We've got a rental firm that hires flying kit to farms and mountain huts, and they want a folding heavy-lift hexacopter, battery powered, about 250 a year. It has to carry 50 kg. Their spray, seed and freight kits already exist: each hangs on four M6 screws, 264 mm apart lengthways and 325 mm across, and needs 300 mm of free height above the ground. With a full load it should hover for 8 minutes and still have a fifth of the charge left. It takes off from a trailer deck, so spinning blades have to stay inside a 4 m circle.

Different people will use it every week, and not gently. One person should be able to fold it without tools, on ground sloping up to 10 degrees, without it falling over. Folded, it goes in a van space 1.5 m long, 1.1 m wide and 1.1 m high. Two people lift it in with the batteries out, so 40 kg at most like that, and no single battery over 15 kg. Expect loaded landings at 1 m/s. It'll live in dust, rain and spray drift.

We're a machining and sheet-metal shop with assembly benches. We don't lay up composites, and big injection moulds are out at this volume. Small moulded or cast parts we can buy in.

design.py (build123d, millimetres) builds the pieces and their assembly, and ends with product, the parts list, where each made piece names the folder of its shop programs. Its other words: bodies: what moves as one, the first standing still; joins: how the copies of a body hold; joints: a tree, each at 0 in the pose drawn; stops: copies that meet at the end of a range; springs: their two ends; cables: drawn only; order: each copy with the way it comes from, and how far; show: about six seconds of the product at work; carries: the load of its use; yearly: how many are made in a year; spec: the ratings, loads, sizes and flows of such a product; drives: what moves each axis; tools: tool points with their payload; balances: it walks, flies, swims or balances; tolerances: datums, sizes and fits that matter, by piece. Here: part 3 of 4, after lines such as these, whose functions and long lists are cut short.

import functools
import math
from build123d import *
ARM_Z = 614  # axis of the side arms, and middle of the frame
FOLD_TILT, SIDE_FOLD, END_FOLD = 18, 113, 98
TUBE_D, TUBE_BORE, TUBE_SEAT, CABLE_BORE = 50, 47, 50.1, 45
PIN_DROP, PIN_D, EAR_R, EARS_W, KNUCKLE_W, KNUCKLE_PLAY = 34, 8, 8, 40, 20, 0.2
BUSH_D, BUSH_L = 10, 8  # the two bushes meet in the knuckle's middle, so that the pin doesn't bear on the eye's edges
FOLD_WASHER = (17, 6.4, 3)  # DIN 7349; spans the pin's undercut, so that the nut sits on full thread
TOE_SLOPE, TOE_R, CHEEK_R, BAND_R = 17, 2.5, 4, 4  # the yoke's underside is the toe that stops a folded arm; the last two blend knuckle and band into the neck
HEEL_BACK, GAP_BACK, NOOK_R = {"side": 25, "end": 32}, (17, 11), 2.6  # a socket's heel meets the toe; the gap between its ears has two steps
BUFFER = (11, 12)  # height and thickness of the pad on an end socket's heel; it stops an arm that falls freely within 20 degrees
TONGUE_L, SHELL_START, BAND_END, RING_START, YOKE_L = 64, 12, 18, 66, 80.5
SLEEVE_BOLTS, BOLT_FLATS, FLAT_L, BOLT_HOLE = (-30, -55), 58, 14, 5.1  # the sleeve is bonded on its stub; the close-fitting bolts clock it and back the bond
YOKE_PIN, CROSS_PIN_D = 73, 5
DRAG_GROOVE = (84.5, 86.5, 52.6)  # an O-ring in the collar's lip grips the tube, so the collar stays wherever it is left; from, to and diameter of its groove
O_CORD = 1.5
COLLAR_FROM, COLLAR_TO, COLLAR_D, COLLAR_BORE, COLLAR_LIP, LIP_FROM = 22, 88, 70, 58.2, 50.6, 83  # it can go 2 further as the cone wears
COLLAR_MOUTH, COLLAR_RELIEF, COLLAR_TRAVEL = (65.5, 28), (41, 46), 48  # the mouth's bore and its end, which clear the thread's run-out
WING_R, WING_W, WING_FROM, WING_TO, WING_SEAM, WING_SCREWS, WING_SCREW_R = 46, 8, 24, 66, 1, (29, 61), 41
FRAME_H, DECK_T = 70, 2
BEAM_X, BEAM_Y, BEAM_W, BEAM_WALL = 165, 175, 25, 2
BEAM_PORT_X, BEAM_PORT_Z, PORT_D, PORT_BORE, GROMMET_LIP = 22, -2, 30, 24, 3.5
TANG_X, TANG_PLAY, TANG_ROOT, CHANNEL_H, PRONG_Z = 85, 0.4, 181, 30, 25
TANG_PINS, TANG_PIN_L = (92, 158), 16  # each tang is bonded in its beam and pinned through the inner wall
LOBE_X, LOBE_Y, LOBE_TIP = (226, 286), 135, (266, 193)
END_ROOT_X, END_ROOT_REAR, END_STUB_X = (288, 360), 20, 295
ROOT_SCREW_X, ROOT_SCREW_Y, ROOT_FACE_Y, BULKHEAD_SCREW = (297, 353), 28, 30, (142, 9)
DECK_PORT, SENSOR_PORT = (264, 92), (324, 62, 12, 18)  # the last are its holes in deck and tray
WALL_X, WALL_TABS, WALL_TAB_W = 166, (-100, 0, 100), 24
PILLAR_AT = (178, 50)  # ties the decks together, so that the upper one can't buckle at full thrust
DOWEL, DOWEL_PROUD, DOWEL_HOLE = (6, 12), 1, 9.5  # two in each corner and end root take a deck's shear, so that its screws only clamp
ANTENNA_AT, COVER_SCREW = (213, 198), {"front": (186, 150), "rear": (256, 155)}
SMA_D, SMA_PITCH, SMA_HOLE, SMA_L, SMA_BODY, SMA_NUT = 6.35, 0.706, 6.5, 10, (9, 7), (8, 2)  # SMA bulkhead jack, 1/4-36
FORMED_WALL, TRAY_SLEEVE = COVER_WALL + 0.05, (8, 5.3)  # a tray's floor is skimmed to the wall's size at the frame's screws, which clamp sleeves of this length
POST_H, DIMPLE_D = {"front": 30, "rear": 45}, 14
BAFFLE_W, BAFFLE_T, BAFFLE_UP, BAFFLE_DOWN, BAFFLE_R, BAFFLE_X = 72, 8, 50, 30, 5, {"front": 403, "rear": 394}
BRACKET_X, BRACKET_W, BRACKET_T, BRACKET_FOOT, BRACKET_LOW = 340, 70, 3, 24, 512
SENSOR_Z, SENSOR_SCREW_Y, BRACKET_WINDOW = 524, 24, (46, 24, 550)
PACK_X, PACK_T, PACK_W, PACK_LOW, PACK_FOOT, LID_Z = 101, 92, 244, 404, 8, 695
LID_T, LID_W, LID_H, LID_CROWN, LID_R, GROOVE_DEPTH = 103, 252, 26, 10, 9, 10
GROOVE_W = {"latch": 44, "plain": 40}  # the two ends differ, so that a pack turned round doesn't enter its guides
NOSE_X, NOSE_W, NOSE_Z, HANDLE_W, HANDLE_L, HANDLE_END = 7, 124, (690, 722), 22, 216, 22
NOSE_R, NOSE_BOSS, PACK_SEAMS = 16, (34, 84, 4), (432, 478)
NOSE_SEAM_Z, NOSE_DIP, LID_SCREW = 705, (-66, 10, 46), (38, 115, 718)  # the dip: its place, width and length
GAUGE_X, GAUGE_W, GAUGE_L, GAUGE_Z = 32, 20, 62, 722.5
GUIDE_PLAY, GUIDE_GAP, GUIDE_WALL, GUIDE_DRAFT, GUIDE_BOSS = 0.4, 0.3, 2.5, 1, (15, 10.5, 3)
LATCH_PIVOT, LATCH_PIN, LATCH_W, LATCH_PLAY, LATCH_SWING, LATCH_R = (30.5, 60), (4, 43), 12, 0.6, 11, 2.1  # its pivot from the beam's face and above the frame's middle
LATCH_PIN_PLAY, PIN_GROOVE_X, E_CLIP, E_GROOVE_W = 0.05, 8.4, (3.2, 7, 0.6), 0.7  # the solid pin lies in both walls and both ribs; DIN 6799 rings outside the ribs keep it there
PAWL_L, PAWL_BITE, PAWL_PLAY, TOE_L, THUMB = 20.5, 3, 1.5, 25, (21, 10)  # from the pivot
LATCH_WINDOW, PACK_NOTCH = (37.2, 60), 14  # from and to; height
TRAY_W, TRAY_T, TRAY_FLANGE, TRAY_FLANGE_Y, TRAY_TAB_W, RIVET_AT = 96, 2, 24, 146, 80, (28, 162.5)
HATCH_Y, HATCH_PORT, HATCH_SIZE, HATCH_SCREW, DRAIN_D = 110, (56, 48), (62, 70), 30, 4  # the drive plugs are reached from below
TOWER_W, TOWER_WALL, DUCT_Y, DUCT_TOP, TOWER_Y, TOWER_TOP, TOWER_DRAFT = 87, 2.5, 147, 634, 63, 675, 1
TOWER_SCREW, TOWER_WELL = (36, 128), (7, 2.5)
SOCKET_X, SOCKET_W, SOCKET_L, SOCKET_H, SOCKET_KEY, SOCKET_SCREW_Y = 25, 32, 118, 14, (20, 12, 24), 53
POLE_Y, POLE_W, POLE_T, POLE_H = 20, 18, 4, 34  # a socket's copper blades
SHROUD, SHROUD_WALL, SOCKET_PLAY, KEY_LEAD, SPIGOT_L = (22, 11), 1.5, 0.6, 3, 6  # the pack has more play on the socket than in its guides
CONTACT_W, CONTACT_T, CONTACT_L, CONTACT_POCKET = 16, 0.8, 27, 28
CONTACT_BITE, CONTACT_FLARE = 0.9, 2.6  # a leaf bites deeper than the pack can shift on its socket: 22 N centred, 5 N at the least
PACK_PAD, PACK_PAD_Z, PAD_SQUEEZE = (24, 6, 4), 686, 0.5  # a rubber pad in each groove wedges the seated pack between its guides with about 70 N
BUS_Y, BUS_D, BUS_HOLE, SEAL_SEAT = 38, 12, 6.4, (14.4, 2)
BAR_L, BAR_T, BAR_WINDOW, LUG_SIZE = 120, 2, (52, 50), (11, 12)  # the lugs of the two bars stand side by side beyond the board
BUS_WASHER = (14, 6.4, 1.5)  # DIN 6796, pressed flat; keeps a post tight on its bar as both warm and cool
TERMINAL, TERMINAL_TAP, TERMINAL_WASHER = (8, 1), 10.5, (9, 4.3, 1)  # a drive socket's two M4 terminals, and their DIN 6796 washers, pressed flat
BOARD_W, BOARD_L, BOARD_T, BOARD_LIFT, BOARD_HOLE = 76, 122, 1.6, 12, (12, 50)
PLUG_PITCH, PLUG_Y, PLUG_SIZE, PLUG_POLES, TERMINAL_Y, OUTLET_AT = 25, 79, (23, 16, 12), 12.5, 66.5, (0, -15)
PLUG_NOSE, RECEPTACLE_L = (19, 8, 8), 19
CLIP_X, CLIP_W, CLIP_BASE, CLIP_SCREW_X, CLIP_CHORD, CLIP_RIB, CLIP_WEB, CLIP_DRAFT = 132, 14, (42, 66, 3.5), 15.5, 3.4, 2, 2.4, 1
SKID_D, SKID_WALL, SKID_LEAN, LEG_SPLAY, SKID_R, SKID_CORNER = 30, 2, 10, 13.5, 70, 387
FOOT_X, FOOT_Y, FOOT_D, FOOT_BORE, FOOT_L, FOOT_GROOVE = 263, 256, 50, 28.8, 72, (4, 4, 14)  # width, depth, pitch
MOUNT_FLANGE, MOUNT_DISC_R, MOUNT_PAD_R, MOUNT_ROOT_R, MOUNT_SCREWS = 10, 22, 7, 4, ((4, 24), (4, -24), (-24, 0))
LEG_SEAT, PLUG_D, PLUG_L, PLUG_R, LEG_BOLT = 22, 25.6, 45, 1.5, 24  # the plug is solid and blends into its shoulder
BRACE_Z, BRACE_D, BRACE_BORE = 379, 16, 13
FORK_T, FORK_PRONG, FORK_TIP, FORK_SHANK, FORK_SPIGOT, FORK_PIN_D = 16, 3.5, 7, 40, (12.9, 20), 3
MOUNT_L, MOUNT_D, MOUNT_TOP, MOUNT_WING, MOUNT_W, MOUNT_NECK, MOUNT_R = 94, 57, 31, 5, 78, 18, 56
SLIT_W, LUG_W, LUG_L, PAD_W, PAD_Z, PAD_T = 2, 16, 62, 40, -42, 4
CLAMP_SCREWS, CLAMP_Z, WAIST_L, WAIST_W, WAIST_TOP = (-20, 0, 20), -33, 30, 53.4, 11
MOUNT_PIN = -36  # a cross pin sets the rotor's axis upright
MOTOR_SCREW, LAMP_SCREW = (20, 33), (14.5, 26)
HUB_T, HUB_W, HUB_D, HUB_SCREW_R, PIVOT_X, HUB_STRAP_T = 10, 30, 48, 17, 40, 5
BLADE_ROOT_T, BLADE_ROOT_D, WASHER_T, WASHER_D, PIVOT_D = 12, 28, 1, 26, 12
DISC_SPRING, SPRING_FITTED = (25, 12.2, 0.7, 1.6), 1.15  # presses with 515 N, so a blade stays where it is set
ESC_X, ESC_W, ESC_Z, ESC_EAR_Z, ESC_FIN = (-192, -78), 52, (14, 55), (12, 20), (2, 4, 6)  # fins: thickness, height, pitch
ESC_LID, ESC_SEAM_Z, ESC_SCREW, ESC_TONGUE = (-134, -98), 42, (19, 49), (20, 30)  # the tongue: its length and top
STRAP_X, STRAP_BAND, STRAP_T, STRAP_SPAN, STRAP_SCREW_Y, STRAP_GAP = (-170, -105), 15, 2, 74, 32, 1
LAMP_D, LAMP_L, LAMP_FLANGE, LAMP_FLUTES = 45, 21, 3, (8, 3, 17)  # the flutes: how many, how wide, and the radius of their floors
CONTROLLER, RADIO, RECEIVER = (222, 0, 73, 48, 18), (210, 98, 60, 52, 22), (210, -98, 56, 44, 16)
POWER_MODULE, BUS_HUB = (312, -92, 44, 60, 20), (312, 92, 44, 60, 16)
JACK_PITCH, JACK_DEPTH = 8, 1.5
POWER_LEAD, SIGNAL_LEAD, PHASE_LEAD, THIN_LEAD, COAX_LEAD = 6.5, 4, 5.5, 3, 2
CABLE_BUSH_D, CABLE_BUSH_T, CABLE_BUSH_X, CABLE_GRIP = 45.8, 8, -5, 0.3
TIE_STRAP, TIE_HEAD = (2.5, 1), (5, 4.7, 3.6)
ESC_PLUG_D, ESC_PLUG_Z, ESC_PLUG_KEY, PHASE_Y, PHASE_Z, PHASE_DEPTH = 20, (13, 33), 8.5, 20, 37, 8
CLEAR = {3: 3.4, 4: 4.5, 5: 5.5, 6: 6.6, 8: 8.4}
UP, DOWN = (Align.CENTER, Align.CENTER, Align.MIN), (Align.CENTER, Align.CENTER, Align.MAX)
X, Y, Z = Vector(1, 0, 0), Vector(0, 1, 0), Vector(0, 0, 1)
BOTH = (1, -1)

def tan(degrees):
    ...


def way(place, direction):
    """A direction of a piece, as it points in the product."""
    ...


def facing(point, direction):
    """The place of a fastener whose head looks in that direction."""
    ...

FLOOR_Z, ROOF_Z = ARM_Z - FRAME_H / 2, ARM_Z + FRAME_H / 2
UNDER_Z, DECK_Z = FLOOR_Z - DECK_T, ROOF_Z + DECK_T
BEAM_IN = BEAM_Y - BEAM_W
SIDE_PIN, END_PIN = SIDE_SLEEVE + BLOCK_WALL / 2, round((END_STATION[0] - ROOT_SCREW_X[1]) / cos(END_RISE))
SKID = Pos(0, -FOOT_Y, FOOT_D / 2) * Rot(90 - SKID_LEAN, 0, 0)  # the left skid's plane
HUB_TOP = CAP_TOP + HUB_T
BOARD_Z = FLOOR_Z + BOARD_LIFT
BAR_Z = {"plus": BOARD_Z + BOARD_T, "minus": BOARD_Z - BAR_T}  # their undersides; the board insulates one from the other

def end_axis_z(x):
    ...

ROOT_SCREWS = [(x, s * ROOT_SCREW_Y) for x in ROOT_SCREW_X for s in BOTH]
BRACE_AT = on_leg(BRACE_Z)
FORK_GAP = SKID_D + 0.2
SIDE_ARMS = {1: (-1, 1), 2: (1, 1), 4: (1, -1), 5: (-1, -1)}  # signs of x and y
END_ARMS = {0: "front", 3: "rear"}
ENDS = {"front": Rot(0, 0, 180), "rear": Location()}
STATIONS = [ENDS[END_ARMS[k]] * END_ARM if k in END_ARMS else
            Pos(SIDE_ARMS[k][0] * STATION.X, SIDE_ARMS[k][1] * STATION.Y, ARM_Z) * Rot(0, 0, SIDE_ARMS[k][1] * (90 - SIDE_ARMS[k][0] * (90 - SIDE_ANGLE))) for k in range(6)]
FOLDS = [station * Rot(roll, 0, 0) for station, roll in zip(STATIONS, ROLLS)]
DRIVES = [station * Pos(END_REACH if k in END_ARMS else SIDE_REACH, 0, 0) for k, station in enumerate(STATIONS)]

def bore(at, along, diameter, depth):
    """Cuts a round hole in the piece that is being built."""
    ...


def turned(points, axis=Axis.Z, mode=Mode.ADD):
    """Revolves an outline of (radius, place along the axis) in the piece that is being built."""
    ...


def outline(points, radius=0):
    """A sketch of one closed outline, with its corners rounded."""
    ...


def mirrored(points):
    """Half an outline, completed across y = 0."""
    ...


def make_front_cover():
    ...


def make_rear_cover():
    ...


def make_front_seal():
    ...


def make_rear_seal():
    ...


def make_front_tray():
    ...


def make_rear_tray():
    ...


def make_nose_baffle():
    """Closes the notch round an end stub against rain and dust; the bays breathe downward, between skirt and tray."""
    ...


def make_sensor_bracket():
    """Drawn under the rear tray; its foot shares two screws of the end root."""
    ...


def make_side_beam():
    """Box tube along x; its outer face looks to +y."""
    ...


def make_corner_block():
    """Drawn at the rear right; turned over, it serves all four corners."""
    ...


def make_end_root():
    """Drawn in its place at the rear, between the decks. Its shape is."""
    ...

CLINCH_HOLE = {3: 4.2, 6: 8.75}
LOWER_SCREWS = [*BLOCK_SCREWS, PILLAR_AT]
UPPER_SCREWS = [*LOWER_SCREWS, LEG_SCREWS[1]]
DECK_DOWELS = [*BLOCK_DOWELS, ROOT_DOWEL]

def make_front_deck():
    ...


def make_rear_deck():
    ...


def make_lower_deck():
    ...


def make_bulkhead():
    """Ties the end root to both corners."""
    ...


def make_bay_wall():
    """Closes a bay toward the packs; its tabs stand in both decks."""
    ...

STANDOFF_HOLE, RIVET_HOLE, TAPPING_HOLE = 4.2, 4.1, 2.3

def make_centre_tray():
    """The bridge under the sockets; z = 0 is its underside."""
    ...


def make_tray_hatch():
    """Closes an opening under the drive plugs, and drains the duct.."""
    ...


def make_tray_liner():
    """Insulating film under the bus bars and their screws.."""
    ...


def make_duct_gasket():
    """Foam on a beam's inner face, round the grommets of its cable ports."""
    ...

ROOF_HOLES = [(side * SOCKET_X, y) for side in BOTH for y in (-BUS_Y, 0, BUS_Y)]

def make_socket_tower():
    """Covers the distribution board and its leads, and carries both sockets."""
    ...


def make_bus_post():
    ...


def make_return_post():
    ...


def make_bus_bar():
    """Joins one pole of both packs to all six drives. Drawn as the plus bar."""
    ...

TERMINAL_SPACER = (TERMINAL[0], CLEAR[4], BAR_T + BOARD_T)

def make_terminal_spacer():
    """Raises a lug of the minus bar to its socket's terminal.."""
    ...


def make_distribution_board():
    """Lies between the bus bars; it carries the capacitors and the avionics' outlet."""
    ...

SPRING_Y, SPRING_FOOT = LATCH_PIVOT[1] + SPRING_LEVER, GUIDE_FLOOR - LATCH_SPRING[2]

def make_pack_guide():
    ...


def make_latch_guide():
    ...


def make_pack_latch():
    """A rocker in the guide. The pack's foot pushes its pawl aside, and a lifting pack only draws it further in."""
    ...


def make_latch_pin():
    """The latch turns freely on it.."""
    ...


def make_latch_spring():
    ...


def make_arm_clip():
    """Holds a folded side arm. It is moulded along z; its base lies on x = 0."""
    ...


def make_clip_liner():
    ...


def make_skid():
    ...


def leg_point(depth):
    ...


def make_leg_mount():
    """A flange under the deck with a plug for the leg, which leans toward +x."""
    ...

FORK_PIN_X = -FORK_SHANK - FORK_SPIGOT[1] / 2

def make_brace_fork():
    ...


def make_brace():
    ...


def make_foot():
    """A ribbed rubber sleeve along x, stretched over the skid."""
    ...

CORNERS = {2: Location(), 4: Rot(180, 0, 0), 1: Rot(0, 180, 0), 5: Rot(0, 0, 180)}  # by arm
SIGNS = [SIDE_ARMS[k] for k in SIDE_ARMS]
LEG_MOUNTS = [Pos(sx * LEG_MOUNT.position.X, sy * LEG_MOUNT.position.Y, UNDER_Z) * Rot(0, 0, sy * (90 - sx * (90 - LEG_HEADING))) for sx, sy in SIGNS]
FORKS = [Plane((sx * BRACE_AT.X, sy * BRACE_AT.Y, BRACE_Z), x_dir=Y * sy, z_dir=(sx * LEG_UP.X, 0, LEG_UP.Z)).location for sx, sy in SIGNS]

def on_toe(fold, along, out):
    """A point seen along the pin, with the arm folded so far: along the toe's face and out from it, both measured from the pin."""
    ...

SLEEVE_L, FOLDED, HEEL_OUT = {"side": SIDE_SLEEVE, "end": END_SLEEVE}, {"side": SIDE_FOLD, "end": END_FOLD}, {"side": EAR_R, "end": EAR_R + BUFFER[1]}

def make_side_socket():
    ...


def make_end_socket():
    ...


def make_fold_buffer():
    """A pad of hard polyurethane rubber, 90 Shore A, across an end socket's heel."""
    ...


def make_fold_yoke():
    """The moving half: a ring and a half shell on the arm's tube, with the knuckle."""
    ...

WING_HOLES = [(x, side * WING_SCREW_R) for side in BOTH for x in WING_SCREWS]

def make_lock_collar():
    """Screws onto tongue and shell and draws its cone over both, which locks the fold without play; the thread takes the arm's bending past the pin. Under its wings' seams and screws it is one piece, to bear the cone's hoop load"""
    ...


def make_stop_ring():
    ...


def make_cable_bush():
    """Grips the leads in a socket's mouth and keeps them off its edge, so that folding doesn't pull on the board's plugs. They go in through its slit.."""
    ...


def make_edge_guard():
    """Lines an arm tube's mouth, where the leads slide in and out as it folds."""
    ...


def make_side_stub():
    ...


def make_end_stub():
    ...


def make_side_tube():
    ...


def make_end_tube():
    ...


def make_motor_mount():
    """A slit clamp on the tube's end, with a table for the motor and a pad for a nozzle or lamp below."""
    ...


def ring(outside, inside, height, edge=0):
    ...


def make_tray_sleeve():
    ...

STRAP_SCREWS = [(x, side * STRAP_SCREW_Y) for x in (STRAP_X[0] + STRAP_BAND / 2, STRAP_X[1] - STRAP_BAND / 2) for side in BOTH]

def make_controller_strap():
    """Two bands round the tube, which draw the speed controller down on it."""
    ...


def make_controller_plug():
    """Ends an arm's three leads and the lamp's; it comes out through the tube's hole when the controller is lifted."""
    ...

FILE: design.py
def make_speed_controller():
    """Potted in a finned case that saddles the tube, with a keyed socket below and three bullet sockets toward the motor."""
    length, (thick, high, pitch) = ESC_X[1] - ESC_X[0], ESC_FIN
    with BuildPart() as esc:
        with BuildSketch(Plane.YZ.offset(ESC_X[0])) as section:
            with Locations((0, ESC_Z[0])):
                Rectangle(ESC_W, ESC_Z[1] - ESC_Z[0], align=(Align.CENTER, Align.MIN))
            fillet(section.vertices().group_by(Axis.Y)[-1], 5)
        extrude(amount=length)
        with Locations((sum(ESC_X) / 2, 0, ESC_Z[1])):
            with GridLocations(pitch, 0, 15, 1):
                Box(thick, ESC_W - 12, high, align=UP)
        with Locations((sum(ESC_LID) / 2, 0, ESC_Z[1] - 4)):  # the lid over its connections
            Box(ESC_LID[1] - ESC_LID[0], ESC_W - 4, high + 5, align=UP)
        chamfer(esc.edges().group_by(Axis.Z)[-1], 0.8)
        with Locations((sum(ESC_X) / 2, 0, ESC_SEAM_Z)), GridLocations(0, ESC_W, 1, 2):  # the seam of its case
            Box(length, 2, 1.5, mode=Mode.SUBTRACT)
        with Locations(*((x, 0, ESC_Z[0]) for x in (ESC_X[0] + 3, ESC_X[1] - 3))):  # end caps
            Box(7, ESC_W + 2, ESC_Z[1] - ESC_Z[0] + high, align=UP)
        for x, out in zip(ESC_X, (-X, X)):
            with Locations(*(facing((x, side * ESC_SCREW[0], ESC_SCREW[1]), out) for side in BOTH)):  # the heads of their screws
                Cone(2.8, 2, 2.2, align=UP)
        with Locations((sum(STRAP_X) / 2, 0, ESC_EAR_Z[0])):
            Box(STRAP_X[1] - STRAP_X[0], STRAP_SPAN, ESC_EAR_Z[1] - ESC_EAR_Z[0], align=UP)
        with Locations((ESC_X[1], 0, ESC_Z[0])):  # its base runs on under the phase leads, up to the motor
            Box(ESC_TONGUE[0], ESC_W, ESC_TONGUE[1] - ESC_Z[0], align=(Align.MIN, Align.CENTER, Align.MIN))
        bore((ESC_X[0] - 5, 0, 0), X, TUBE_D, 2 * length)
        add(make_controller_plug(), mode=Mode.SUBTRACT)
        for n in (-1, 0, 1):
            bore((ESC_X[1] + 1, n * PHASE_Y, PHASE_Z), -X, PHASE_LEAD + 0.5, PHASE_DEPTH + 1)
        for x, y in STRAP_SCREWS:
            bore((x, y, ESC_EAR_Z[0]), Z, 3, ESC_EAR_Z[1] - ESC_EAR_Z[0])
    return esc.part


def make_tip_lamp():
    """LED lamp that plugs the tube; x = 0 is the end of the motor mount."""
    with BuildPart() as lamp:
        with BuildSketch(Plane.YZ):
            Circle(MOUNT_D / 2 - 2)
            with Locations((0, LAMP_SCREW[1])):
                SlotCenterToCenter(2 * LAMP_SCREW[0], 9)
            with Locations((0, -MOUNT_D / 2)):
                RectangleRounded(16, 20, 3)
            with Locations(*((side * LAMP_SCREW[0], LAMP_SCREW[1]) for side in BOTH)):
                Circle(CLEAR[3] / 2, mode=Mode.SUBTRACT)
        extrude(amount=LAMP_FLANGE)
        with BuildSketch(Plane.XZ) as lens:
            Polygon((-8, 0), (LAMP_L, 0), (LAMP_L, LAMP_D / 2 - 3), (LAMP_FLANGE, LAMP_D / 2), (0, LAMP_D / 2), (0, TUBE_BORE / 2 - 0.2), (-8, TUBE_BORE / 2 - 0.2), align=None)
            fillet(lens.vertices().sort_by_distance((LAMP_L, LAMP_D / 2))[0], 11)
        revolve(axis=Axis.X)
        with BuildSketch(Plane.YZ.offset(2 * LAMP_FLANGE)):
            with PolarLocations(LAMP_FLUTES[2], LAMP_FLUTES[0]):
                Rectangle(LAMP_D / 4, LAMP_FLUTES[1], align=(Align.MIN, Align.CENTER))
        extrude(amount=LAMP_L, mode=Mode.SUBTRACT)
    return lamp.part


LID_TOP = LID_Z + LID_H + LID_CROWN
HANDLE_SCREW_Y = (HANDLE_L - HANDLE_END) / 2


SHROUD_OUTSIDE = [size + 2 * SHROUD_WALL for size in SHROUD]
POCKET_TOP = NOSE_Z[0] + CONTACT_POCKET
PAD_SEAT = PACK_W / 2 - GROOVE_DEPTH + GUIDE_GAP + PAD_SQUEEZE - PACK_PAD[2]


def make_pack():
    """Plug-in pack; its nose points to -x, and its latch takes it at +y."""
    half, nose_end, floor = PACK_T / 2, NOSE_X - PACK_X, PACK_W / 2 - GROOVE_DEPTH
    with BuildPart() as pack:
        with BuildSketch(Plane.XY.offset(PACK_LOW)):
            RectangleRounded(PACK_T, PACK_W, 5)
            for side, width in zip(BOTH, GROOVE_W.values()):
                with Locations((0, side * PACK_W / 2)):
                    RectangleRounded(width, 2 * GROOVE_DEPTH, 2, mode=Mode.SUBTRACT)
        extrude(amount=LID_Z - PACK_LOW)
        with BuildSketch(Plane.XY.offset(PACK_LOW)):
            with GridLocations(PACK_T - 24, PACK_W - 34, 2, 2):
                RectangleRounded(22, 32, 4)
        extrude(amount=-PACK_FOOT)
        with BuildPart() as lid:
            with BuildSketch(Plane.XZ) as crown:
                Polygon((-LID_T / 2, LID_Z), (LID_T / 2, LID_Z), (LID_T / 2 - 2, LID_Z + LID_H), (HANDLE_W, LID_TOP), (-HANDLE_W, LID_TOP), (2 - LID_T / 2, LID_Z + LID_H), align=None)
                fillet(crown.vertices().filter_by(lambda v: v.Y > LID_Z + 1), 4)
            extrude(amount=LID_W / 2, both=True)
            with BuildSketch(Plane.YZ):  # the ends step down from the crown to a lip
                for side in BOTH:
                    add(outline([(side * (LID_W / 2 - y), z) for y, z in ((0, LID_Z + 12), (0, LID_TOP), (16, LID_TOP), (3, LID_Z + LID_H - 3), (3, LID_Z + 14))]))
            extrude(amount=LID_T, both=True, mode=Mode.SUBTRACT)
            with BuildSketch(Plane.XY.offset(LID_Z)):
                RectangleRounded(LID_T + 1, LID_W + 1, LID_R)
            extrude(amount=LID_TOP - LID_Z, mode=Mode.INTERSECT)
        with BuildPart() as nose:
            with BuildSketch(Plane.XY.offset(NOSE_Z[0])) as plan:
                add(outline(mirrored([(2 - half, NOSE_W / 2 + 4), (nose_end, NOSE_W / 2)]), 0))
                fillet(plan.vertices().group_by(Axis.X)[0], NOSE_R)
            extrude(amount=NOSE_Z[1] - NOSE_Z[0], taper=4)
            fillet(nose.edges().group_by(Axis.Z)[-1].filter_by(lambda e: e.center().X < -half - 5), 4)
            with BuildSketch(Plane.XY.offset(NOSE_SEAM_Z)):  # the seam of its two shells
                add(plan.sketch_local)
                offset(plan.sketch_local, -1.8, mode=Mode.SUBTRACT)
            extrude(amount=1.5, mode=Mode.SUBTRACT)
            with BuildSketch(Plane.XY.offset(NOSE_Z[1])):  # the boss over its contacts
                with Locations((-half - NOSE_BOSS[0] / 2 + 2, 0)):
                    RectangleRounded(*NOSE_BOSS[:2], 10)
            extrude(amount=NOSE_BOSS[2], taper=30)
            with BuildSketch(Plane.XY.offset(NOSE_Z[1] + 2)):
                with Locations((NOSE_DIP[0], 0)):
                    RectangleRounded(*NOSE_DIP[1:], 3)
            extrude(amount=NOSE_BOSS[2], mode=Mode.SUBTRACT)
        with Locations((0, 0, LID_SCREW[2])), GridLocations(2 * LID_SCREW[0], 2 * LID_SCREW[1], 2, 2):  # the lid's four screws, in their wells
            Cylinder(4, LID_H, align=UP, mode=Mode.SUBTRACT)
            Cone(2.8, 2, 2.2, align=UP)
        with Locations((SOCKET_X - PACK_X, 0, NOSE_Z[0])):  # pockets for the socket's key and shrouds
            Box(*(size + 2 * SOCKET_PLAY for size in SOCKET_KEY[:2]), SOCKET_KEY[2], align=UP, mode=Mode.SUBTRACT)
            with GridLocations(0, 2 * POLE_Y, 1, 2):
                Box(*(size + 2 * SOCKET_PLAY for size in SHROUD_OUTSIDE), CONTACT_POCKET, align=UP, mode=Mode.SUBTRACT)
        with Locations((GAUGE_X, 0, GAUGE_Z)):
            Box(GAUGE_W + 0.4, GAUGE_L + 0.4, LID_CROWN, align=UP, mode=Mode.SUBTRACT)
        with Locations((0, floor, ARM_Z + LATCH_PIVOT[1] - PAWL_L - PAWL_PLAY)):  # the square notch for the latch's pawl
            Box(LATCH_W + 2, 2 * PAWL_BITE + 1.2, PACK_NOTCH, align=UP, mode=Mode.SUBTRACT)
        for side in BOTH:
            bore((0, side * HANDLE_SCREW_Y, LID_TOP), -Z, 4, 9)
            with Locations((0, side * (PAD_SEAT + PACK_PAD[2] / 2), PACK_PAD_Z)):  # the pad's seat, with room for it to bulge
                Box(PACK_PAD[0] + 1, PACK_PAD[2], PACK_PAD[1] + 1, mode=Mode.SUBTRACT)
            with BuildSketch(Plane.YZ.offset(side * half)):
                with Locations((0, 505)):
                    with GridLocations(17, 0, 11, 1):
                        Rectangle(3, 46)
                with Locations(*((0, z) for z in PACK_SEAMS)):
                    Rectangle(PACK_W - 40, 3)
                with Locations((0, 590)):
                    RectangleRounded(88, 116, 6)
                    with GridLocations(17, 0, 11, 1):
                        Rectangle(3, 116)
            extrude(amount=1.5, both=True, mode=Mode.SUBTRACT)
            with Locations(*((0, side * floor, z) for z in PACK_SEAMS)):  # the seams go on across the grooves
                Box(GROOVE_W["plain"] - 6, 1, 3, mode=Mode.SUBTRACT)
    return pack.part


def make_pack_contact():
    """A sprung clip that hangs in a pack's pocket, drawn as far shut as it is free."""
    root, waist = SHROUD[1] / 2 - SOCKET_PLAY - CONTACT_T - 0.2, POLE_T / 2 - CONTACT_BITE
    inside = [(CONTACT_FLARE, -CONTACT_L), (waist, 3 - CONTACT_L), (waist, 5 - CONTACT_L), (root, -CONTACT_T)]
    half = [*((y + CONTACT_T, z) for y, z in inside[::-1]), *inside]
    with BuildPart() as contact:
        with BuildSketch(Plane.YZ):
            add(outline([(root + CONTACT_T, 0), *half, *((-y, z) for y, z in half[::-1]), (-root - CONTACT_T, 0)]))
        extrude(amount=CONTACT_W / 2, both=True)
    return contact.part


def make_pack_pad():
    """Drawn at its free thickness."""
    with BuildPart() as pad:
        with BuildSketch():
            RectangleRounded(*PACK_PAD[:2], 1)
        extrude(amount=PACK_PAD[2])
    return pad.part


def make_pack_handle():
    with BuildPart() as handle:
        with Locations((0, 0, LID_TOP)):
            with GridLocations(0, 2 * HANDLE_SCREW_Y, 1, 2):
                Box(HANDLE_W + 2, HANDLE_END, 6, align=UP)
        with Locations((0, 0, LID_TOP + 2)):
            Box(HANDLE_W, 2 * HANDLE_SCREW_Y, 3, align=UP)
        with Locations(*((0, side * HANDLE_SCREW_Y, LID_TOP + 6) for side in BOTH)):
            CounterBoreHole(CLEAR[4] / 2, 4.2, 3)
    return handle.part


def make_charge_gauge():
    """Membrane panel with a button and four lamps."""
    with BuildPart() as gauge:
        with BuildSketch(Plane.XY.offset(GAUGE_Z)):
            with Locations((GAUGE_X, 0)):
                RectangleRounded(GAUGE_W, GAUGE_L, 2)
        extrude(amount=2)
        with Locations((GAUGE_X, 20, GAUGE_Z + 2)):
            Cylinder(5, 1, align=UP)
        with Locations((GAUGE_X, -9, GAUGE_Z + 2)):
            with GridLocations(0, 10, 1, 4):
                Box(9, 6, 0.6, align=UP)
    return gauge.part


def make_socket_blade():
    """One pole of a socket; its foot lies on a bus post."""
    near, far = POLE_Y - POLE_T / 2, BUS_Y + BUS_D / 2 + 1
    with BuildPart() as pole:
        with BuildSketch(Plane.YZ) as section:
            Polygon((near, 0), (far, 0), (far, POLE_T), (near + POLE_T, POLE_T), (near + POLE_T, POLE_H), (near, POLE_H), align=None)
            chamfer(section.vertices().group_by(Axis.Y)[-1], 1)
        extrude(amount=POLE_W / 2, both=True)
        bore((0, BUS_Y, 0), Z, CLEAR[6], POLE_T)
    return pole.part


def make_pack_socket():
    """The socket's housing. Shrouds keep fingers off its blades, its key holds the CAN contacts, and their leads leave by its spigot. The pack rests on its guides, 1 clear of it."""
    with BuildPart() as socket:
        with BuildSketch():
            RectangleRounded(SOCKET_W, SOCKET_L, 4)
        extrude(amount=SOCKET_H)
        with Locations((0, 0, SOCKET_H)):
            Box(*SOCKET_KEY, align=UP)
        chamfer(socket.edges().group_by(Axis.Z)[-1], KEY_LEAD)
        Cylinder(BUS_D / 2, SPIGOT_L, align=DOWN)
        for side in BOTH:
            with Locations((0, side * POLE_Y, SOCKET_H)):
                Box(*SHROUD_OUTSIDE, SOCKET_KEY[2], align=UP)
                chamfer(socket.edges(Select.LAST).group_by(Axis.Z)[-1], SHROUD_WALL / 2)
                Box(*SHROUD, SOCKET_KEY[2], align=UP, mode=Mode.SUBTRACT)
            with Locations((0, side * POLE_Y, 0)):
                Box(POLE_W + 0.2, POLE_T + 0.2, SOCKET_H, align=UP, mode=Mode.SUBTRACT)
            with Locations((0, side * (POLE_Y + BUS_Y + BUS_D / 2 + 2) / 2, 0)):
                Box(POLE_W + 0.2, BUS_Y + BUS_D / 2 + 2 - POLE_Y, POLE_T + 0.1, align=UP, mode=Mode.SUBTRACT)
            bore((0, side * BUS_Y, 0), Z, 12, 2 * POLE_T + 1)
            bore((0, side * SOCKET_SCREW_Y, 0), Z, CLEAR[3], POLE_T)
            bore((0, side * SOCKET_SCREW_Y, POLE_T), Z, 7, SOCKET_H)
    return socket.part


def keyed(width, height):
    """The section of a two-pole connector, about its middle."""
    with BuildSketch(Plane.XZ.shift_origin((0, 0, PLUG_SIZE[2] / 2))) as section:
        Rectangle(width, height)
        chamfer(section.vertices().group_by(Axis.X)[0], height / 5)
    return section.sketch


TERMINALS = [Vector(side * PLUG_POLES / 2, TERMINAL_Y - PLUG_Y, -TERMINAL[1]) for side in (-1, 1)]  # plus, minus


def make_drive_socket():
    """Its mouth, at y = 0, looks toward +y; its two terminals are bolted to a lug of each bus bar, from below."""
    with BuildPart() as socket:
        extrude(keyed(PLUG_SIZE[0], PLUG_SIZE[2]), RECEPTACLE_L, dir=-Y)
        extrude(keyed(*PLUG_NOSE[::2]), PLUG_NOSE[1] + 0.5, dir=-Y, mode=Mode.SUBTRACT)
        with Locations(*TERMINALS):
            Cylinder(TERMINAL[0] / 2, TERMINAL[1], align=UP)
        for at in TERMINALS:
            bore(at, Z, 4, TERMINAL_TAP)
    return socket.part


def make_drive_plug():
    """Latches in its socket. The leads are threaded through the frame with bare contacts, which then click into this housing."""
    with BuildPart() as plug:
        extrude(keyed(PLUG_SIZE[0], PLUG_SIZE[2]), PLUG_SIZE[1], dir=Y)
        extrude(keyed(PLUG_NOSE[0] - 0.1, PLUG_NOSE[2] - 0.1), PLUG_NOSE[1], dir=-Y)
        chamfer(plug.edges().group_by(Axis.Y)[0], 0.5)
    return plug.part


def module(size, fins=0):
    """A cased electronics unit with a row of sockets in each end and one in each side."""
    length, width, height = size[2:]
    with BuildPart() as case:
        Box(length, width, height, align=UP)
        fillet(case.edges().filter_by(Axis.Z), 4)
        chamfer(case.edges().group_by(Axis.Z)[-1], 1)
        with Locations((0, 0, height / 2)):
            with GridLocations(length, JACK_PITCH, 2, 5):
                Box(2 * JACK_DEPTH, 6.5, 5, mode=Mode.SUBTRACT)
            with GridLocations(0, width, 1, 2):
                Box(8, 2 * JACK_DEPTH, 5, mode=Mode.SUBTRACT)
        if fins:
            with Locations((0, 0, height)):
                with GridLocations(5, 0, fins, 1):
                    Box(2.5, width, 6, mode=Mode.SUBTRACT)
    return case.part


ANTENNA_STUD, GNSS_H, WHIP_L = 7, 72, 132


def make_gnss_antenna():
    with BuildPart() as antenna:
        turned([(0, -ANTENNA_STUD), (3, -ANTENNA_STUD), (3, 0), (15, 0), (15, 12), (11.5, 32), (11, GNSS_H - 2), (9, GNSS_H), (0, GNSS_H)])
    return antenna.part


SMA_FREE = SMA_L - DECK_T - SMA_NUT[1]


def make_whip_aerial():
    with BuildPart() as aerial:
        turned([(0, SMA_FREE + 1), (SMA_D / 2, SMA_FREE + 1), (SMA_D / 2, 0), (7, 0), (7, 8), (4, 20), (2.5, WHIP_L - 1), (1.5, WHIP_L), (0, WHIP_L)])
    return aerial.part


def make_aerial_jack():
    """Stands on the lower deck, under the stub. Its thin pigtail leaves sideways, and is threaded through the corner before that deck goes on.."""
    with BuildPart() as jack:
        Box(SMA_BODY[0], *SMA_BODY, align=UP)
        Cylinder(SMA_D / 2, SMA_L, align=DOWN)
    return jack.part


def make_aerial_nut():
    with BuildPart() as nut:
        with BuildSketch():
            RegularPolygon(SMA_NUT[0] / 2, 6, major_radius=False)
            Circle(SMA_D / 2, mode=Mode.SUBTRACT)
        extrude(amount=SMA_NUT[1])
    return nut.part


def sensor_holes():
    for side in BOTH:
        bore((0, side * SENSOR_SCREW_Y, 0), X, 4, 10)


def make_camera():
    """Pilot's camera between two lamps; it looks along +x."""
    with BuildPart() as camera:
        with BuildSketch(Plane.YZ):
            RectangleRounded(BRACKET_W, 30, 5)
        extrude(amount=26)
        for y, diameter, start, end in ((0, 22, 26, 40), (32, 26, 12, 46), (-32, 26, 12, 46)):
            with Locations(Plane((start, y, 0), z_dir=X)):
                Cylinder(diameter / 2, end - start, align=UP)
            bore((end, y, 0), -X, diameter - 6, 2)
        sensor_holes()
    return camera.part


def make_radar():
    with BuildPart() as radar:
        with BuildSketch(Plane.YZ):
            with Locations((0, 4)):
                RectangleRounded(84, 24, 4)
        extrude(amount=21)
        chamfer(radar.edges().group_by(Axis.X)[-1], 2)
        with Locations((21, 0, 4)):
            Box(6, 24, 20)
        sensor_holes()
    return radar.part


# ---------------------------------------------------------------- standard parts

BUTTON_HEAD = {3: (5.7, 1.65), 4: (7.6, 2.2), 5: (9.5, 2.75), 6: (10.5, 3.3), 8: (14, 4.4)}
CAP_HEAD = {4: (7, 4), 5: (8.5, 5)}
KEY = {3: 2, 4: 2.5, 5: 3, 6: 4, 8: 5}


def hex_socket(top, across_flats, depth):
    with BuildSketch(Plane.XY.offset(top)) as key:
        RegularPolygon(across_flats / 2, 6, major_radius=False)
    extrude(key.sketch, -depth, mode=Mode.SUBTRACT)


def shank(size, length):
    return [(0, -length), (size / 2 - 0.4, -length), (size / 2, 0.4 - length), (size / 2, 0)]


def button_screw(size, length):
    """ISO 7380"""
    head, height = BUTTON_HEAD[size]
    with BuildPart() as screw:
        turned([*shank(size, length), (head / 2, 0), (head / 2, 0.15 * height), (0.45 * head, 0.4 * height), (0.22 * head, height), (0, height)])
        hex_socket(height, KEY[size], 0.6 * height)
    return screw.part


def cap_screw(size, length):
    """ISO 4762"""
    head, height = CAP_HEAD[size]
    with BuildPart() as screw:
        turned([*shank(size, length), (head / 2, 0), (head / 2, height - 0.4), (head / 2 - 0.4, height), (0, height)])
        hex_socket(height, size - 1, 0.55 * height)
    return screw.part


def tapping_screw(length):
    with BuildPart() as screw:
        turned([(0, -length), (0.3, -length), (1.45, 2.3 - length), (1.45, 0), (2.75, 0), (2.75, 1.4), (1.8, 2.4), (0, 2.4)])
    return screw.part


def lock_nut(size):
    """ISO 7040"""
    flats, body, height = {5: (8, 4.7, 6.2), 6: (10, 5.2, 7)}[size]
    with BuildPart() as nut:
        with BuildSketch():
            RegularPolygon(flats / 2, 6, major_radius=False)
        extrude(amount=body)
        Cylinder(0.44 * flats, height, align=UP)
        Hole(size / 2)
    return nut.part


def make_fold_pin():
    """ISO 7379 shoulder screw 8 x 40, M6; the shoulder ends at z = 0."""
    d = PIN_D - 0.02
    with BuildPart() as pin:
        turned([(0, -11), (3, -11), (3, -2.6), (2.3, -2.6), (2.3, 0), (d / 2, 0), (d / 2, EARS_W), (6.5, EARS_W), (6.5, EARS_W + 5.5), (0, EARS_W + 5.5)])
        hex_socket(EARS_W + 5.5, 4, 3.3)
    return pin.part


def spring_pin(diameter, length):
    """ISO 8752, centred on the origin."""
    with BuildPart() as pin:
        Cylinder(diameter / 2, length)
        Hole(0.3 * diameter)
        Box(0.6, diameter, length, align=(Align.CENTER, Align.MAX, Align.CENTER), mode=Mode.SUBTRACT)
    return pin.part


def e_clip():
    """DIN 6799; its mouth looks toward +x."""
    inside, outside, thick = E_CLIP
    with BuildPart() as clip:
        with BuildSketch():
            Circle(outside / 2)
            Circle(inside / 2, mode=Mode.SUBTRACT)
            Rectangle(outside, 0.85 * inside, align=(Align.MIN, Align.CENTER), mode=Mode.SUBTRACT)
        extrude(amount=thick)
    return clip.part


def grommet(hole, inside, lip, thick):
    with BuildPart() as part:
        with Locations((0, 0, thick / 2), (0, 0, -DECK_T - thick / 2)):
            Cylinder(hole / 2 + lip, thick)
        fillet(part.edges(), 0.4 * thick)
        Cylinder(hole / 2, DECK_T, align=DOWN)
        bore((0, 0, thick), -Z, inside, DECK_T + 2 * thick)
        fillet(part.edges().filter_by(GeomType.CIRCLE).filter_by(lambda e: abs(e.radius - inside / 2) < 0.01), 0.2 * thick)
    return part.part


def dowel(diameter, length):
    """ISO 2338"""
    with BuildPart() as pin:
        Cylinder(diameter / 2, length, align=UP)
        chamfer(pin.edges().filter_by(GeomType.CIRCLE), 0.1 * diameter)
    return pin.part


def o_ring(inside):
    with BuildPart() as part:
        Torus((inside + O_CORD) / 2, O_CORD / 2)
    return part.part


def clinch_nut(size):
    hole, (body, height) = CLINCH_HOLE[size], {3: (6.3, 1.5), 6: (11, 4)}[size]
    with BuildPart() as nut:
        turned([(size / 2, -0.9), (hole / 2, -0.9), (hole / 2, 0), (body / 2, 0), (body / 2, height), (size / 2, height)])
    return nut.part


def make_rivet():
    """Blind rivet as set through tray and beam."""
    grip = TRAY_T + BEAM_WALL
    with BuildPart() as rivet:
        turned([(1, 1.3), (4, 0.5), (4, 0), (2, 0), (2, -grip), (2.9, -grip), (2.9, -grip - 2), (1, -grip - 3)])
    return rivet.part


PILLAR = {3: (5.5, 8), 5: (8, 12)}  # across flats, and depth of thread


def hex_post(size, length):
    flats, depth = PILLAR[size]
    with BuildPart() as post:
        with BuildSketch():
            RegularPolygon(flats / 2, 6, major_radius=False)
        extrude(amount=length)
        bore((0, 0, 0), Z, size, depth)
        bore((0, 0, length), -Z, size, depth)
    return post.part


def make_blade_spring():
    """DIN 2093 C 25, at its free height; the hub strap presses it down to SPRING_FITTED."""
    outside, inside, thick, free = DISC_SPRING
    with BuildPart() as spring:
        turned([(outside / 2, 0), (outside / 2, thick), (inside / 2, free), (inside / 2, free - thick)])
    return spring.part


def make_cable_tie():
    """Drawn shut round a sensor's lead, which runs along y; its head stops on the grommet."""
    r, (width, thick), (head_l, head_w, head_h) = THIN_LEAD / 2, TIE_STRAP, TIE_HEAD
    with BuildPart() as tie:
        with Locations((-r - thick / 2, 0, -r - head_h / 2)):
            Box(head_l, head_w, head_h)
            fillet(tie.edges().filter_by(Axis.Z), head_l / 5)
            fillet(tie.faces().sort_by(Axis.Z)[0].edges(), thick / 3)
            Box(thick * 2, width + 0.6, head_h, mode=Mode.SUBTRACT)
            Box(thick, width, head_h)
        with BuildSketch(Plane.XZ):
            Circle(r + thick)
            Rectangle(r + thick, r + thick, align=Align.MAX)
            Circle(r, mode=Mode.SUBTRACT)
            Rectangle(r, r, align=Align.MAX, mode=Mode.SUBTRACT)
        extrude(amount=width / 2, both=True)
    return tie.part


# ---------------------------------------------------------------- places

def by_ends(*places):
    """Places drawn at the rear: the front copies, then the rear ones."""
    return [end * place for end in ENDS.values() for place in places]


def by_arms(frames, *places):
    return [frame * place for frame in frames for place in places]


def pairs(points, z, direction):
    """Fasteners at points in plan and at their mirror images."""
    return [facing((x, side * y, z), direction) for x, y in points for side in BOTH]


SIDES = [Location(), Rot(0, 0, 180)]  # right, left
SIDE_FOLDS, END_FOLDS = [FOLDS[k] for k in SIDE_ARMS], [FOLDS[k] for k in END_ARMS]
SIGNAL_SIDES = [1 if k in END_ARMS or way(fold, Y).Z > 0 else -1 for k, fold in enumerate(FOLDS)]
CABLE_BUSHES = [fold * Plane((CABLE_BUSH_X, 0, 0), x_dir=Y * side, z_dir=X * side).location for fold, side in zip(FOLDS, SIGNAL_SIDES)]
BUFFER_X, BUFFER_Z = on_toe(END_FOLD, EAR_R + NOOK_R + BUFFER[0] / 2, HEEL_OUT["end"])
BUFFERS = by_arms(END_FOLDS, Pos(BUFFER_X, 0, BUFFER_Z) * Rot(0, END_FOLD + TOE_SLOPE, 0) * Rot(0, 0, 90))
BEAMS = [side * Pos(0, BEAM_Y - BEAM_W / 2, ARM_Z) for side in SIDES]
ROOT_PINS = [FOLDS[k] * facing((-END_PIN, 0, 0), Y) if k in END_ARMS else STATIONS[k] * Pos(-SIDE_PIN, 0, 0) for k in range(6)]
CLIPS = [Plane((sx * CLIP_X, sy * BEAM_Y, ARM_Z), x_dir=Y * sy, z_dir=X * sx * sy).location for sx, sy in SIGNS]
GUIDES = [Plane((sx * PACK_X, sy * BEAM_IN, ARM_Z), x_dir=X * sy, z_dir=Y * -sy).location for sx, sy in SIGNS]
LATCH_GUIDES, PLAIN_GUIDES = [GUIDES[3], GUIDES[1]], [GUIDES[0], GUIDES[2]]  # front, rear
LATCHES = by_arms(LATCH_GUIDES, Plane((0, *LATCH_PIVOT[::-1]), x_dir=Z, z_dir=-X).location)
LATCH_CLIPS = by_arms(LATCHES, *(Plane((0, 0, side * (PIN_GROOVE_X + (E_GROOVE_W - E_CLIP[2]) / 2)), x_dir=X, z_dir=Z * side).location for side in BOTH))
BEAM_PINS = [facing((sx * x, sy * (BEAM_IN + TANG_PIN_L / 2), ARM_Z + side * PRONG_Z), Y) for sx, sy in SIGNS for x in TANG_PINS for side in BOTH]
CLIP_SEAT = CLIP_BASE[2] - (CLIP_SCREW_X - BUTTON_HEAD[5][0] / 2) * tan(CLIP_DRAFT)
CLIP_SCREWS = by_arms(CLIPS, *(facing((CLIP_SEAT, a * PRONG_Z, b * CLIP_SCREW_X), X) for a in BOTH for b in BOTH))
GUIDE_SCREWS = by_arms(GUIDES, *(Pos(0, side * PRONG_Z, GUIDE_BOSS[2]) for side in BOTH))
BEAM_GROMMETS = by_arms(SIDES, *(facing((side * BEAM_PORT_X, BEAM_IN, ARM_Z + BEAM_PORT_Z), -Y) for side in BOTH))
BULKHEAD_SCREWS = by_ends(*(facing((LOBE_X[1], side * ROOT_FACE_Y, ARM_Z), -X) for side in BOTH),
                          *(facing((END_ROOT_X[0], sy * BULKHEAD_SCREW[0], ARM_Z + sz * BULKHEAD_SCREW[1]), X) for sy in BOTH for sz in BOTH))
TOP_SCREWS = by_ends(*pairs([*UPPER_SCREWS, *ROOT_SCREWS[::2]], DECK_Z, Z))

UNDER_SCREWS = by_ends(*pairs(LOWER_SCREWS, UNDER_Z, -Z))
TOP_DOWELS = by_ends(*pairs(DECK_DOWELS, DECK_Z + DOWEL_PROUD, -Z))
UNDER_DOWELS = by_ends(*pairs(DECK_DOWELS, UNDER_Z - DOWEL_PROUD, Z))
TRAY_SCREWS = by_ends(*pairs(ROOT_SCREWS[:1], UNDER_Z - FORMED_WALL, -Z))
BRACKET_SCREWS = by_ends(*pairs(ROOT_SCREWS[2:3], UNDER_Z - FORMED_WALL - BRACKET_T, -Z))
ANTENNA_NUTS = [ENDS["front"] * p for p in pairs([ANTENNA_AT], ROOF_Z, -Z)]
AERIAL_JACKS = [ENDS["front"] * p for p in pairs([ANTENNA_AT], FLOOR_Z, Z)]
POSTS = {end: [ENDS[end] * p for p in pairs([COVER_SCREW[end]], DECK_Z, Z)] for end in ENDS}
COVER_SCREWS = [post * Pos(0, 0, POST_H[end] + FORMED_WALL) for end in ENDS for post in POSTS[end]]
POST_SCREWS = [post * facing((0, 0, -DECK_T), -Z) for end in ENDS for post in POSTS[end]]
BAFFLES = [ENDS[end] * Plane((BAFFLE_X[end] - BAFFLE_T / 2, 0, end_axis_z(BAFFLE_X[end])), x_dir=Y, z_dir=X).location for end in ENDS]
SOCKETS = by_ends(Pos(SOCKET_X, 0, TOWER_TOP))
BUS_BARS = [Pos(0, 0, BAR_Z["plus"]), Pos(0, 0, BOARD_Z) * Rot(0, 180, 0)]
PLUS_POSTS, MINUS_POSTS = (by_ends(Pos(SOCKET_X, side * BUS_Y, z + BAR_T)) for side, z in zip(BOTH, BAR_Z.values()))
BUS_WASHERS = by_arms(PLUS_POSTS + MINUS_POSTS, facing((0, 0, -BAR_T), -Z))
BUS_SCREWS = by_arms(BUS_WASHERS, Pos(0, 0, BUS_WASHER[2])) + by_arms(SOCKETS, *pairs([(0, BUS_Y)], POLE_T, Z))
PLUG_Z = BAR_Z["plus"] + BAR_T + TERMINAL[1]
PLUGS = by_arms(SIDES, *(Pos(k * PLUG_PITCH, PLUG_Y, PLUG_Z) for k in (-1, 0, 1)))
TERMINAL_SPACERS = by_arms(PLUGS, Pos(TERMINALS[1] - Z * TERMINAL_SPACER[2]))
TERMINAL_WASHERS = by_arms(PLUGS, *(facing((at.X, at.Y, z - PLUG_Z), -Z) for at, z in zip(TERMINALS, BAR_Z.values())))
HATCHES = by_arms(SIDES, Pos(0, HATCH_Y, UNDER_Z - TRAY_T))
PACKS = by_ends(Pos(PACK_X, 0, 0))
SKIDS = [SKID, Rot(0, 0, 180) * SKID]  # left, right
FEET = [Pos(sx * FOOT_X, sy * FOOT_Y, FOOT_D / 2) for sx, sy in SIGNS]
BRACES = [FORKS[k] * Pos(-BRACE_AT.Y, 0, 0) for k in (0, 1)]
FORK_HALF = FORK_GAP / 2 + FORK_PRONG
BLADE_SEATS = by_arms(DRIVES, *(Rot(0, 0, side * 90) * Pos(PIVOT_X, 0, HUB_TOP) for side in BOTH))
BLADES = [seat * Pos(0, 0, WASHER_T + BLADE_ROOT_T / 2) for seat in BLADE_SEATS]
HANDS = (1, -1, 1, -1, 1, -1)  # 1: anticlockwise from above; neighbours must turn opposite ways, so three have blades of the other hand


def on_deck(end, unit):
    return ENDS[end] * Pos(unit[0], unit[1], DECK_Z)


if __name__ == "__main__":
    def copies(piece, places):
        return [place * piece for place in places]

    m5x12, m5x16, m3x8, m4x10, nut5 = button_screw(5, 12), button_screw(5, 16), button_screw(3, 8), button_screw(4, 10), lock_nut(5)
    assembly = Compound(children=[
        *copies(make_side_beam(), BEAMS),  # Side beam
        *copies(make_corner_block(), [Pos(0, 0, ARM_Z) * CORNERS[k] for k in SIDE_ARMS]),  # Corner block
        *copies(spring_pin(CROSS_PIN_D, TANG_PIN_L), BEAM_PINS),  # Tang pin
        *copies(make_end_root(), ENDS.values()),  # End root
        *copies(make_side_stub(), SIDE_FOLDS),  # Side stub
        *copies(make_end_stub(), END_FOLDS),  # End stub
        *copies(spring_pin(CROSS_PIN_D, 65), ROOT_PINS),  # Root pin
        *copies(make_bulkhead(), by_ends(Plane((LOBE_X[1], 0, ARM_Z), x_dir=Y, z_dir=X).location)),  # Bulkhead
        *copies(m4x10, BULKHEAD_SCREWS),  # Bulkhead screw
        *copies(make_bay_wall(), by_ends(Plane((WALL_X, 0, ARM_Z), x_dir=Y, z_dir=X).location)),  # Bay wall
        *copies(make_lower_deck(), by_ends(Pos(0, 0, UNDER_Z))),  # Lower deck
        *copies(hex_post(5, FRAME_H), by_ends(*pairs([PILLAR_AT], FLOOR_Z, Z))),  # Deck pillar
        ENDS["front"] * Pos(0, 0, ROOF_Z) * make_front_deck(),  # Front deck-1
        Pos(0, 0, ROOF_Z) * make_rear_deck(),  # Rear deck-1
        *copies(m5x12, TOP_SCREWS),  # Top screw
        *copies(m5x12, UNDER_SCREWS),  # Under screw
        *copies(dowel(*DOWEL), TOP_DOWELS),  # Top dowel
        *copies(dowel(*DOWEL), UNDER_DOWELS),  # Under dowel
        *copies(grommet(PORT_D, PORT_BORE, GROMMET_LIP, 2.2), BEAM_GROMMETS + by_ends(*pairs([DECK_PORT], DECK_Z, Z))),  # Grommet
        *copies(grommet(SENSOR_PORT[2], 8, 2, 2), by_ends(Pos(*SENSOR_PORT[:2], FLOOR_Z))),  # Sensor grommet
        *copies(make_cable_tie(), by_ends(Pos(*SENSOR_PORT[:2], FLOOR_Z + 2 + TIE_HEAD[1] / 2) * Rot(90, 0, 0))),  # Cable tie
        *copies(make_arm_clip(), CLIPS),  # Arm clip
        *copies(make_clip_liner(), CLIPS),  # Clip liner
        *copies(m5x16, CLIP_SCREWS),  # Clip screw
        *copies(make_pack_guide(), PLAIN_GUIDES),  # Pack guide
        *copies(make_latch_guide(), LATCH_GUIDES),  # Latch guide
        *copies(make_pack_latch(), LATCHES),  # Pack latch
        *copies(make_latch_pin(), LATCHES),  # Latch pin
        *copies(e_clip(), LATCH_CLIPS),  # Latch clip
        *copies(make_latch_spring(), by_arms(LATCH_GUIDES, Pos(0, SPRING_Y, SPRING_FOOT))),  # Latch spring
        *copies(m5x16, GUIDE_SCREWS),  # Guide screw
        Pos(0, 0, UNDER_Z) * make_centre_tray(),  # Centre tray-1
        *copies(make_rivet(), by_ends(*pairs([RIVET_AT], UNDER_Z, -Z))),  # Tray rivet
        *copies(ring(STANDOFF_HOLE, 3, TRAY_T + BOARD_LIFT), by_ends(*pairs([BOARD_HOLE], UNDER_Z, Z))),  # Board standoff
        Pos(0, 0, FLOOR_Z) * make_tray_liner(),  # Tray liner-1
        Pos(0, 0, BOARD_Z) * make_distribution_board(),  # Distribution board-1
        *copies(make_bus_bar(), BUS_BARS),  # Bus bar
        *copies(button_screw(3, 6), by_ends(*pairs([BOARD_HOLE], BOARD_Z + BOARD_T, Z))),  # Board screw
        *copies(make_drive_socket(), PLUGS),  # Drive socket
        *copies(make_terminal_spacer(), TERMINAL_SPACERS),  # Terminal spacer
        *copies(ring(*TERMINAL_WASHER), TERMINAL_WASHERS),  # Terminal washer
        *copies(cap_screw(4, 12), by_arms(TERMINAL_WASHERS, Pos(0, 0, TERMINAL_WASHER[2]))),  # Terminal screw
        *copies(make_drive_plug(), PLUGS),  # Drive plug
        *copies(make_bus_post(), PLUS_POSTS),  # Bus post
        *copies(make_return_post(), MINUS_POSTS),  # Return post
        *copies(ring(*BUS_WASHER), BUS_WASHERS),  # Bus washer
        *copies(button_screw(6, 12), BUS_SCREWS),  # Bus screw
        Location() * make_socket_tower(),  # Socket tower-1
        *copies(clinch_nut(3), by_ends(*pairs([TOWER_SCREW], UNDER_Z, -Z))),  # Tower nut
        *copies(button_screw(3, 6), by_ends(*pairs([TOWER_SCREW], FLOOR_Z + TOWER_WELL[1], Z))),  # Tower screw
        *copies(make_duct_gasket(), by_arms(SIDES, Plane((0, BEAM_IN, FLOOR_Z), x_dir=X, z_dir=-Y).location)),  # Duct gasket
        *copies(o_ring(BUS_D), [Pos(x, y, TOWER_TOP - SEAL_SEAT[1] + O_CORD / 2) for x, y in ROOF_HOLES]),  # Roof seal
        *copies(make_tray_hatch(), HATCHES),  # Tray hatch
        *copies(clinch_nut(3), by_arms(HATCHES, *pairs([(0, HATCH_SCREW)], 2 * TRAY_T, Z))),  # Hatch nut
        *copies(button_screw(3, 6), by_arms(HATCHES, *pairs([(0, HATCH_SCREW)], 0, -Z))),  # Hatch screw
        *copies(make_socket_blade(), by_arms(SOCKETS, *SIDES)),  # Socket blade
        *copies(make_pack_socket(), SOCKETS),  # Pack socket
        *copies(tapping_screw(13), by_arms(SOCKETS, *pairs([(0, SOCKET_SCREW_Y)], POLE_T, Z))),  # Socket screw
        *copies(make_pack(), PACKS),  # Pack
        *copies(make_pack_contact(), by_arms(PACKS, *pairs([(SOCKET_X - PACK_X, POLE_Y)], POCKET_TOP, Z))),  # Pack contact
        *copies(make_pack_pad(), by_arms(PACKS, *(Plane((0, side * PAD_SEAT, PACK_PAD_Z), x_dir=X, z_dir=Y * side).location for side in BOTH))),  # Pack pad
        *copies(make_pack_handle(), PACKS),  # Pack handle
        *copies(m4x10, by_arms(PACKS, *pairs([(0, HANDLE_SCREW_Y)], LID_TOP + 3, Z))),  # Handle screw
        *copies(make_charge_gauge(), PACKS),  # Charge gauge
        on_deck("front", CONTROLLER) * module(CONTROLLER),  # Flight controller-1
        on_deck("front", RADIO) * module(RADIO, 9),  # Radio unit-1
        on_deck("front", RECEIVER) * module(RECEIVER),  # Satellite receiver-1
        on_deck("rear", POWER_MODULE) * module(POWER_MODULE, 6),  # Power module-1
        on_deck("rear", BUS_HUB) * module(BUS_HUB),  # Bus hub-1
        *copies(clinch_nut(6), ANTENNA_NUTS),  # Antenna nut
        *copies(make_gnss_antenna(), by_arms(ANTENNA_NUTS, facing((0, 0, -DECK_T), -Z))),  # Satellite antenna
        *copies(make_aerial_jack(), AERIAL_JACKS),  # Aerial jack
        *copies(make_aerial_nut(), by_arms(AERIAL_JACKS, facing((0, 0, -DECK_T), -Z))),  # Aerial nut
        *copies(make_whip_aerial(), by_arms(AERIAL_JACKS, facing((0, 0, -DECK_T - SMA_NUT[1]), -Z))),  # Whip aerial
        ENDS["front"] * make_front_seal(),  # Front seal-1
        Location() * make_rear_seal(),  # Rear seal-1
        ENDS["front"] * make_front_cover(),  # Front cover-1
        Location() * make_rear_cover(),  # Rear cover-1
        *copies(hex_post(3, POST_H["front"]), POSTS["front"]),  # Front post
        *copies(hex_post(3, POST_H["rear"]), POSTS["rear"]),  # Rear post
        *copies(m3x8, POST_SCREWS),  # Post screw
        *copies(m3x8, COVER_SCREWS),  # Cover screw
        ENDS["front"] * make_front_tray(),  # Front tray-1
        Location() * make_rear_tray(),  # Rear tray-1
        *copies(make_tray_sleeve(), by_ends(*pairs(ROOT_SCREWS[::2], UNDER_Z, -Z))),  # Tray sleeve
        *copies(m5x12, TRAY_SCREWS),  # Tray screw
        *copies(make_nose_baffle(), BAFFLES),  # Nose baffle
        *copies(make_sensor_bracket(), ENDS.values()),  # Sensor bracket
        *copies(m5x16, BRACKET_SCREWS),  # Bracket screw
        ENDS["front"] * Pos(BRACKET_X, 0, SENSOR_Z) * make_camera(),  # Camera-1
        Pos(BRACKET_X, 0, SENSOR_Z) * make_radar(),  # Radar-1
        *copies(m4x10, by_ends(*pairs([(BRACKET_X - BRACKET_T, SENSOR_SCREW_Y)], SENSOR_Z, -X))),  # Sensor screw
        *copies(make_skid(), SKIDS),  # Skid
        *copies(make_foot(), FEET),  # Foot
        *copies(make_leg_mount(), LEG_MOUNTS),  # Leg mount
        *copies(cap_screw(5, 25), by_arms(LEG_MOUNTS, *(facing((x, y, -MOUNT_FLANGE), -Z) for x, y in MOUNT_SCREWS))),  # Leg screw
        *copies(button_screw(5, 40), by_arms(LEG_MOUNTS, facing(leg_point(LEG_SEAT + LEG_BOLT) + Y * SKID_D / 2, Y))),  # Leg bolt
        *copies(nut5, by_arms(LEG_MOUNTS, facing(leg_point(LEG_SEAT + LEG_BOLT) - Y * SKID_D / 2, -Y))),  # Leg nut
        *copies(make_brace(), BRACES),  # Brace
        *copies(make_brace_fork(), FORKS),  # Brace fork
        *copies(spring_pin(FORK_PIN_D, BRACE_D), by_arms(FORKS, facing((FORK_PIN_X, 0, 0), Y))),  # Brace pin
        *copies(button_screw(5, 45), by_arms(FORKS, facing((0, FORK_HALF, 0), Y))),  # Brace bolt
        *copies(nut5, by_arms(FORKS, facing((0, -FORK_HALF, 0), -Y))),  # Brace nut
        *copies(make_cable_bush(), CABLE_BUSHES),  # Cable bush
        *copies(make_side_socket(), SIDE_FOLDS),  # Side fold socket
        *copies(make_end_socket(), END_FOLDS),  # End fold socket
        *copies(make_fold_buffer(), BUFFERS),  # Fold buffer
        *copies(cap_screw(5, 65), by_arms(FOLDS, *(facing((x, BOLT_FLATS / 2, 0), Y) for x in SLEEVE_BOLTS))),  # Sleeve bolt
        *copies(nut5, by_arms(FOLDS, *(facing((x, -BOLT_FLATS / 2, 0), -Y) for x in SLEEVE_BOLTS))),  # Sleeve nut
        *copies(make_fold_pin(), by_arms(FOLDS, facing((0, -EARS_W / 2, -PIN_DROP), Y))),  # Fold pin
        *copies(ring(*FOLD_WASHER), by_arms(FOLDS, facing((0, -EARS_W / 2, -PIN_DROP), -Y))),  # Fold washer
        *copies(lock_nut(6), by_arms(FOLDS, facing((0, -EARS_W / 2 - FOLD_WASHER[2], -PIN_DROP), -Y))),  # Fold nut
        *copies(make_fold_yoke(), FOLDS),  # Fold yoke
        *copies(ring(BUSH_D, PIN_D + 0.03, BUSH_L), by_arms(FOLDS, *(facing((0, 0, -PIN_DROP), Y * side) for side in BOTH))),  # Fold bush
        *copies(spring_pin(CROSS_PIN_D, 55), by_arms(FOLDS, facing((YOKE_PIN, 0, 0), Y))),  # Yoke pin
        *copies(o_ring(DRAG_GROOVE[2] - 2 * O_CORD), by_arms(FOLDS, facing((sum(DRAG_GROOVE[:2]) / 2, 0, 0), X))),  # Drag ring
        *copies(make_lock_collar(), FOLDS),  # Lock collar
        *copies(button_screw(3, 6), by_arms(FOLDS, *(facing((x, math.copysign(WING_W / 2, z), z), Y * math.copysign(1, z)) for x, z in WING_HOLES))),  # Wing screw
        *copies(make_stop_ring(), by_arms(FOLDS, facing((COLLAR_TO + COLLAR_TRAVEL, 0, 0), X))),  # Stop ring
        *copies(make_side_tube(), [STATIONS[k] for k in SIDE_ARMS]),  # Side tube
        *copies(make_end_tube(), [STATIONS[k] for k in END_ARMS]),  # End tube
        *copies(make_edge_guard(), by_arms(FOLDS, facing((SHELL_START, 0, 0), X))),  # Edge guard
        *copies(make_motor_mount(), DRIVES),  # Motor mount
        *copies(spring_pin(CROSS_PIN_D, 55), by_arms(DRIVES, facing((MOUNT_PIN, 0, 0), Y))),  # Mount pin
        *copies(cap_screw(4, LUG_W), by_arms(DRIVES, *(facing((x, -LUG_W / 2, CLAMP_Z), -Y) for x in CLAMP_SCREWS))),  # Clamp screw
        *copies(make_tip_lamp(), by_arms(DRIVES, Pos(MOUNT_L / 2, 0, 0))),  # Tip lamp
        *copies(m3x8, by_arms(DRIVES, *pairs([(MOUNT_L / 2 + LAMP_FLANGE, LAMP_SCREW[0])], LAMP_SCREW[1], X))),  # Lamp screw
        *copies(make_speed_controller(), DRIVES),  # Speed controller
        *copies(make_controller_plug(), DRIVES),  # Controller plug
        *copies(make_controller_strap(), DRIVES),  # Controller strap
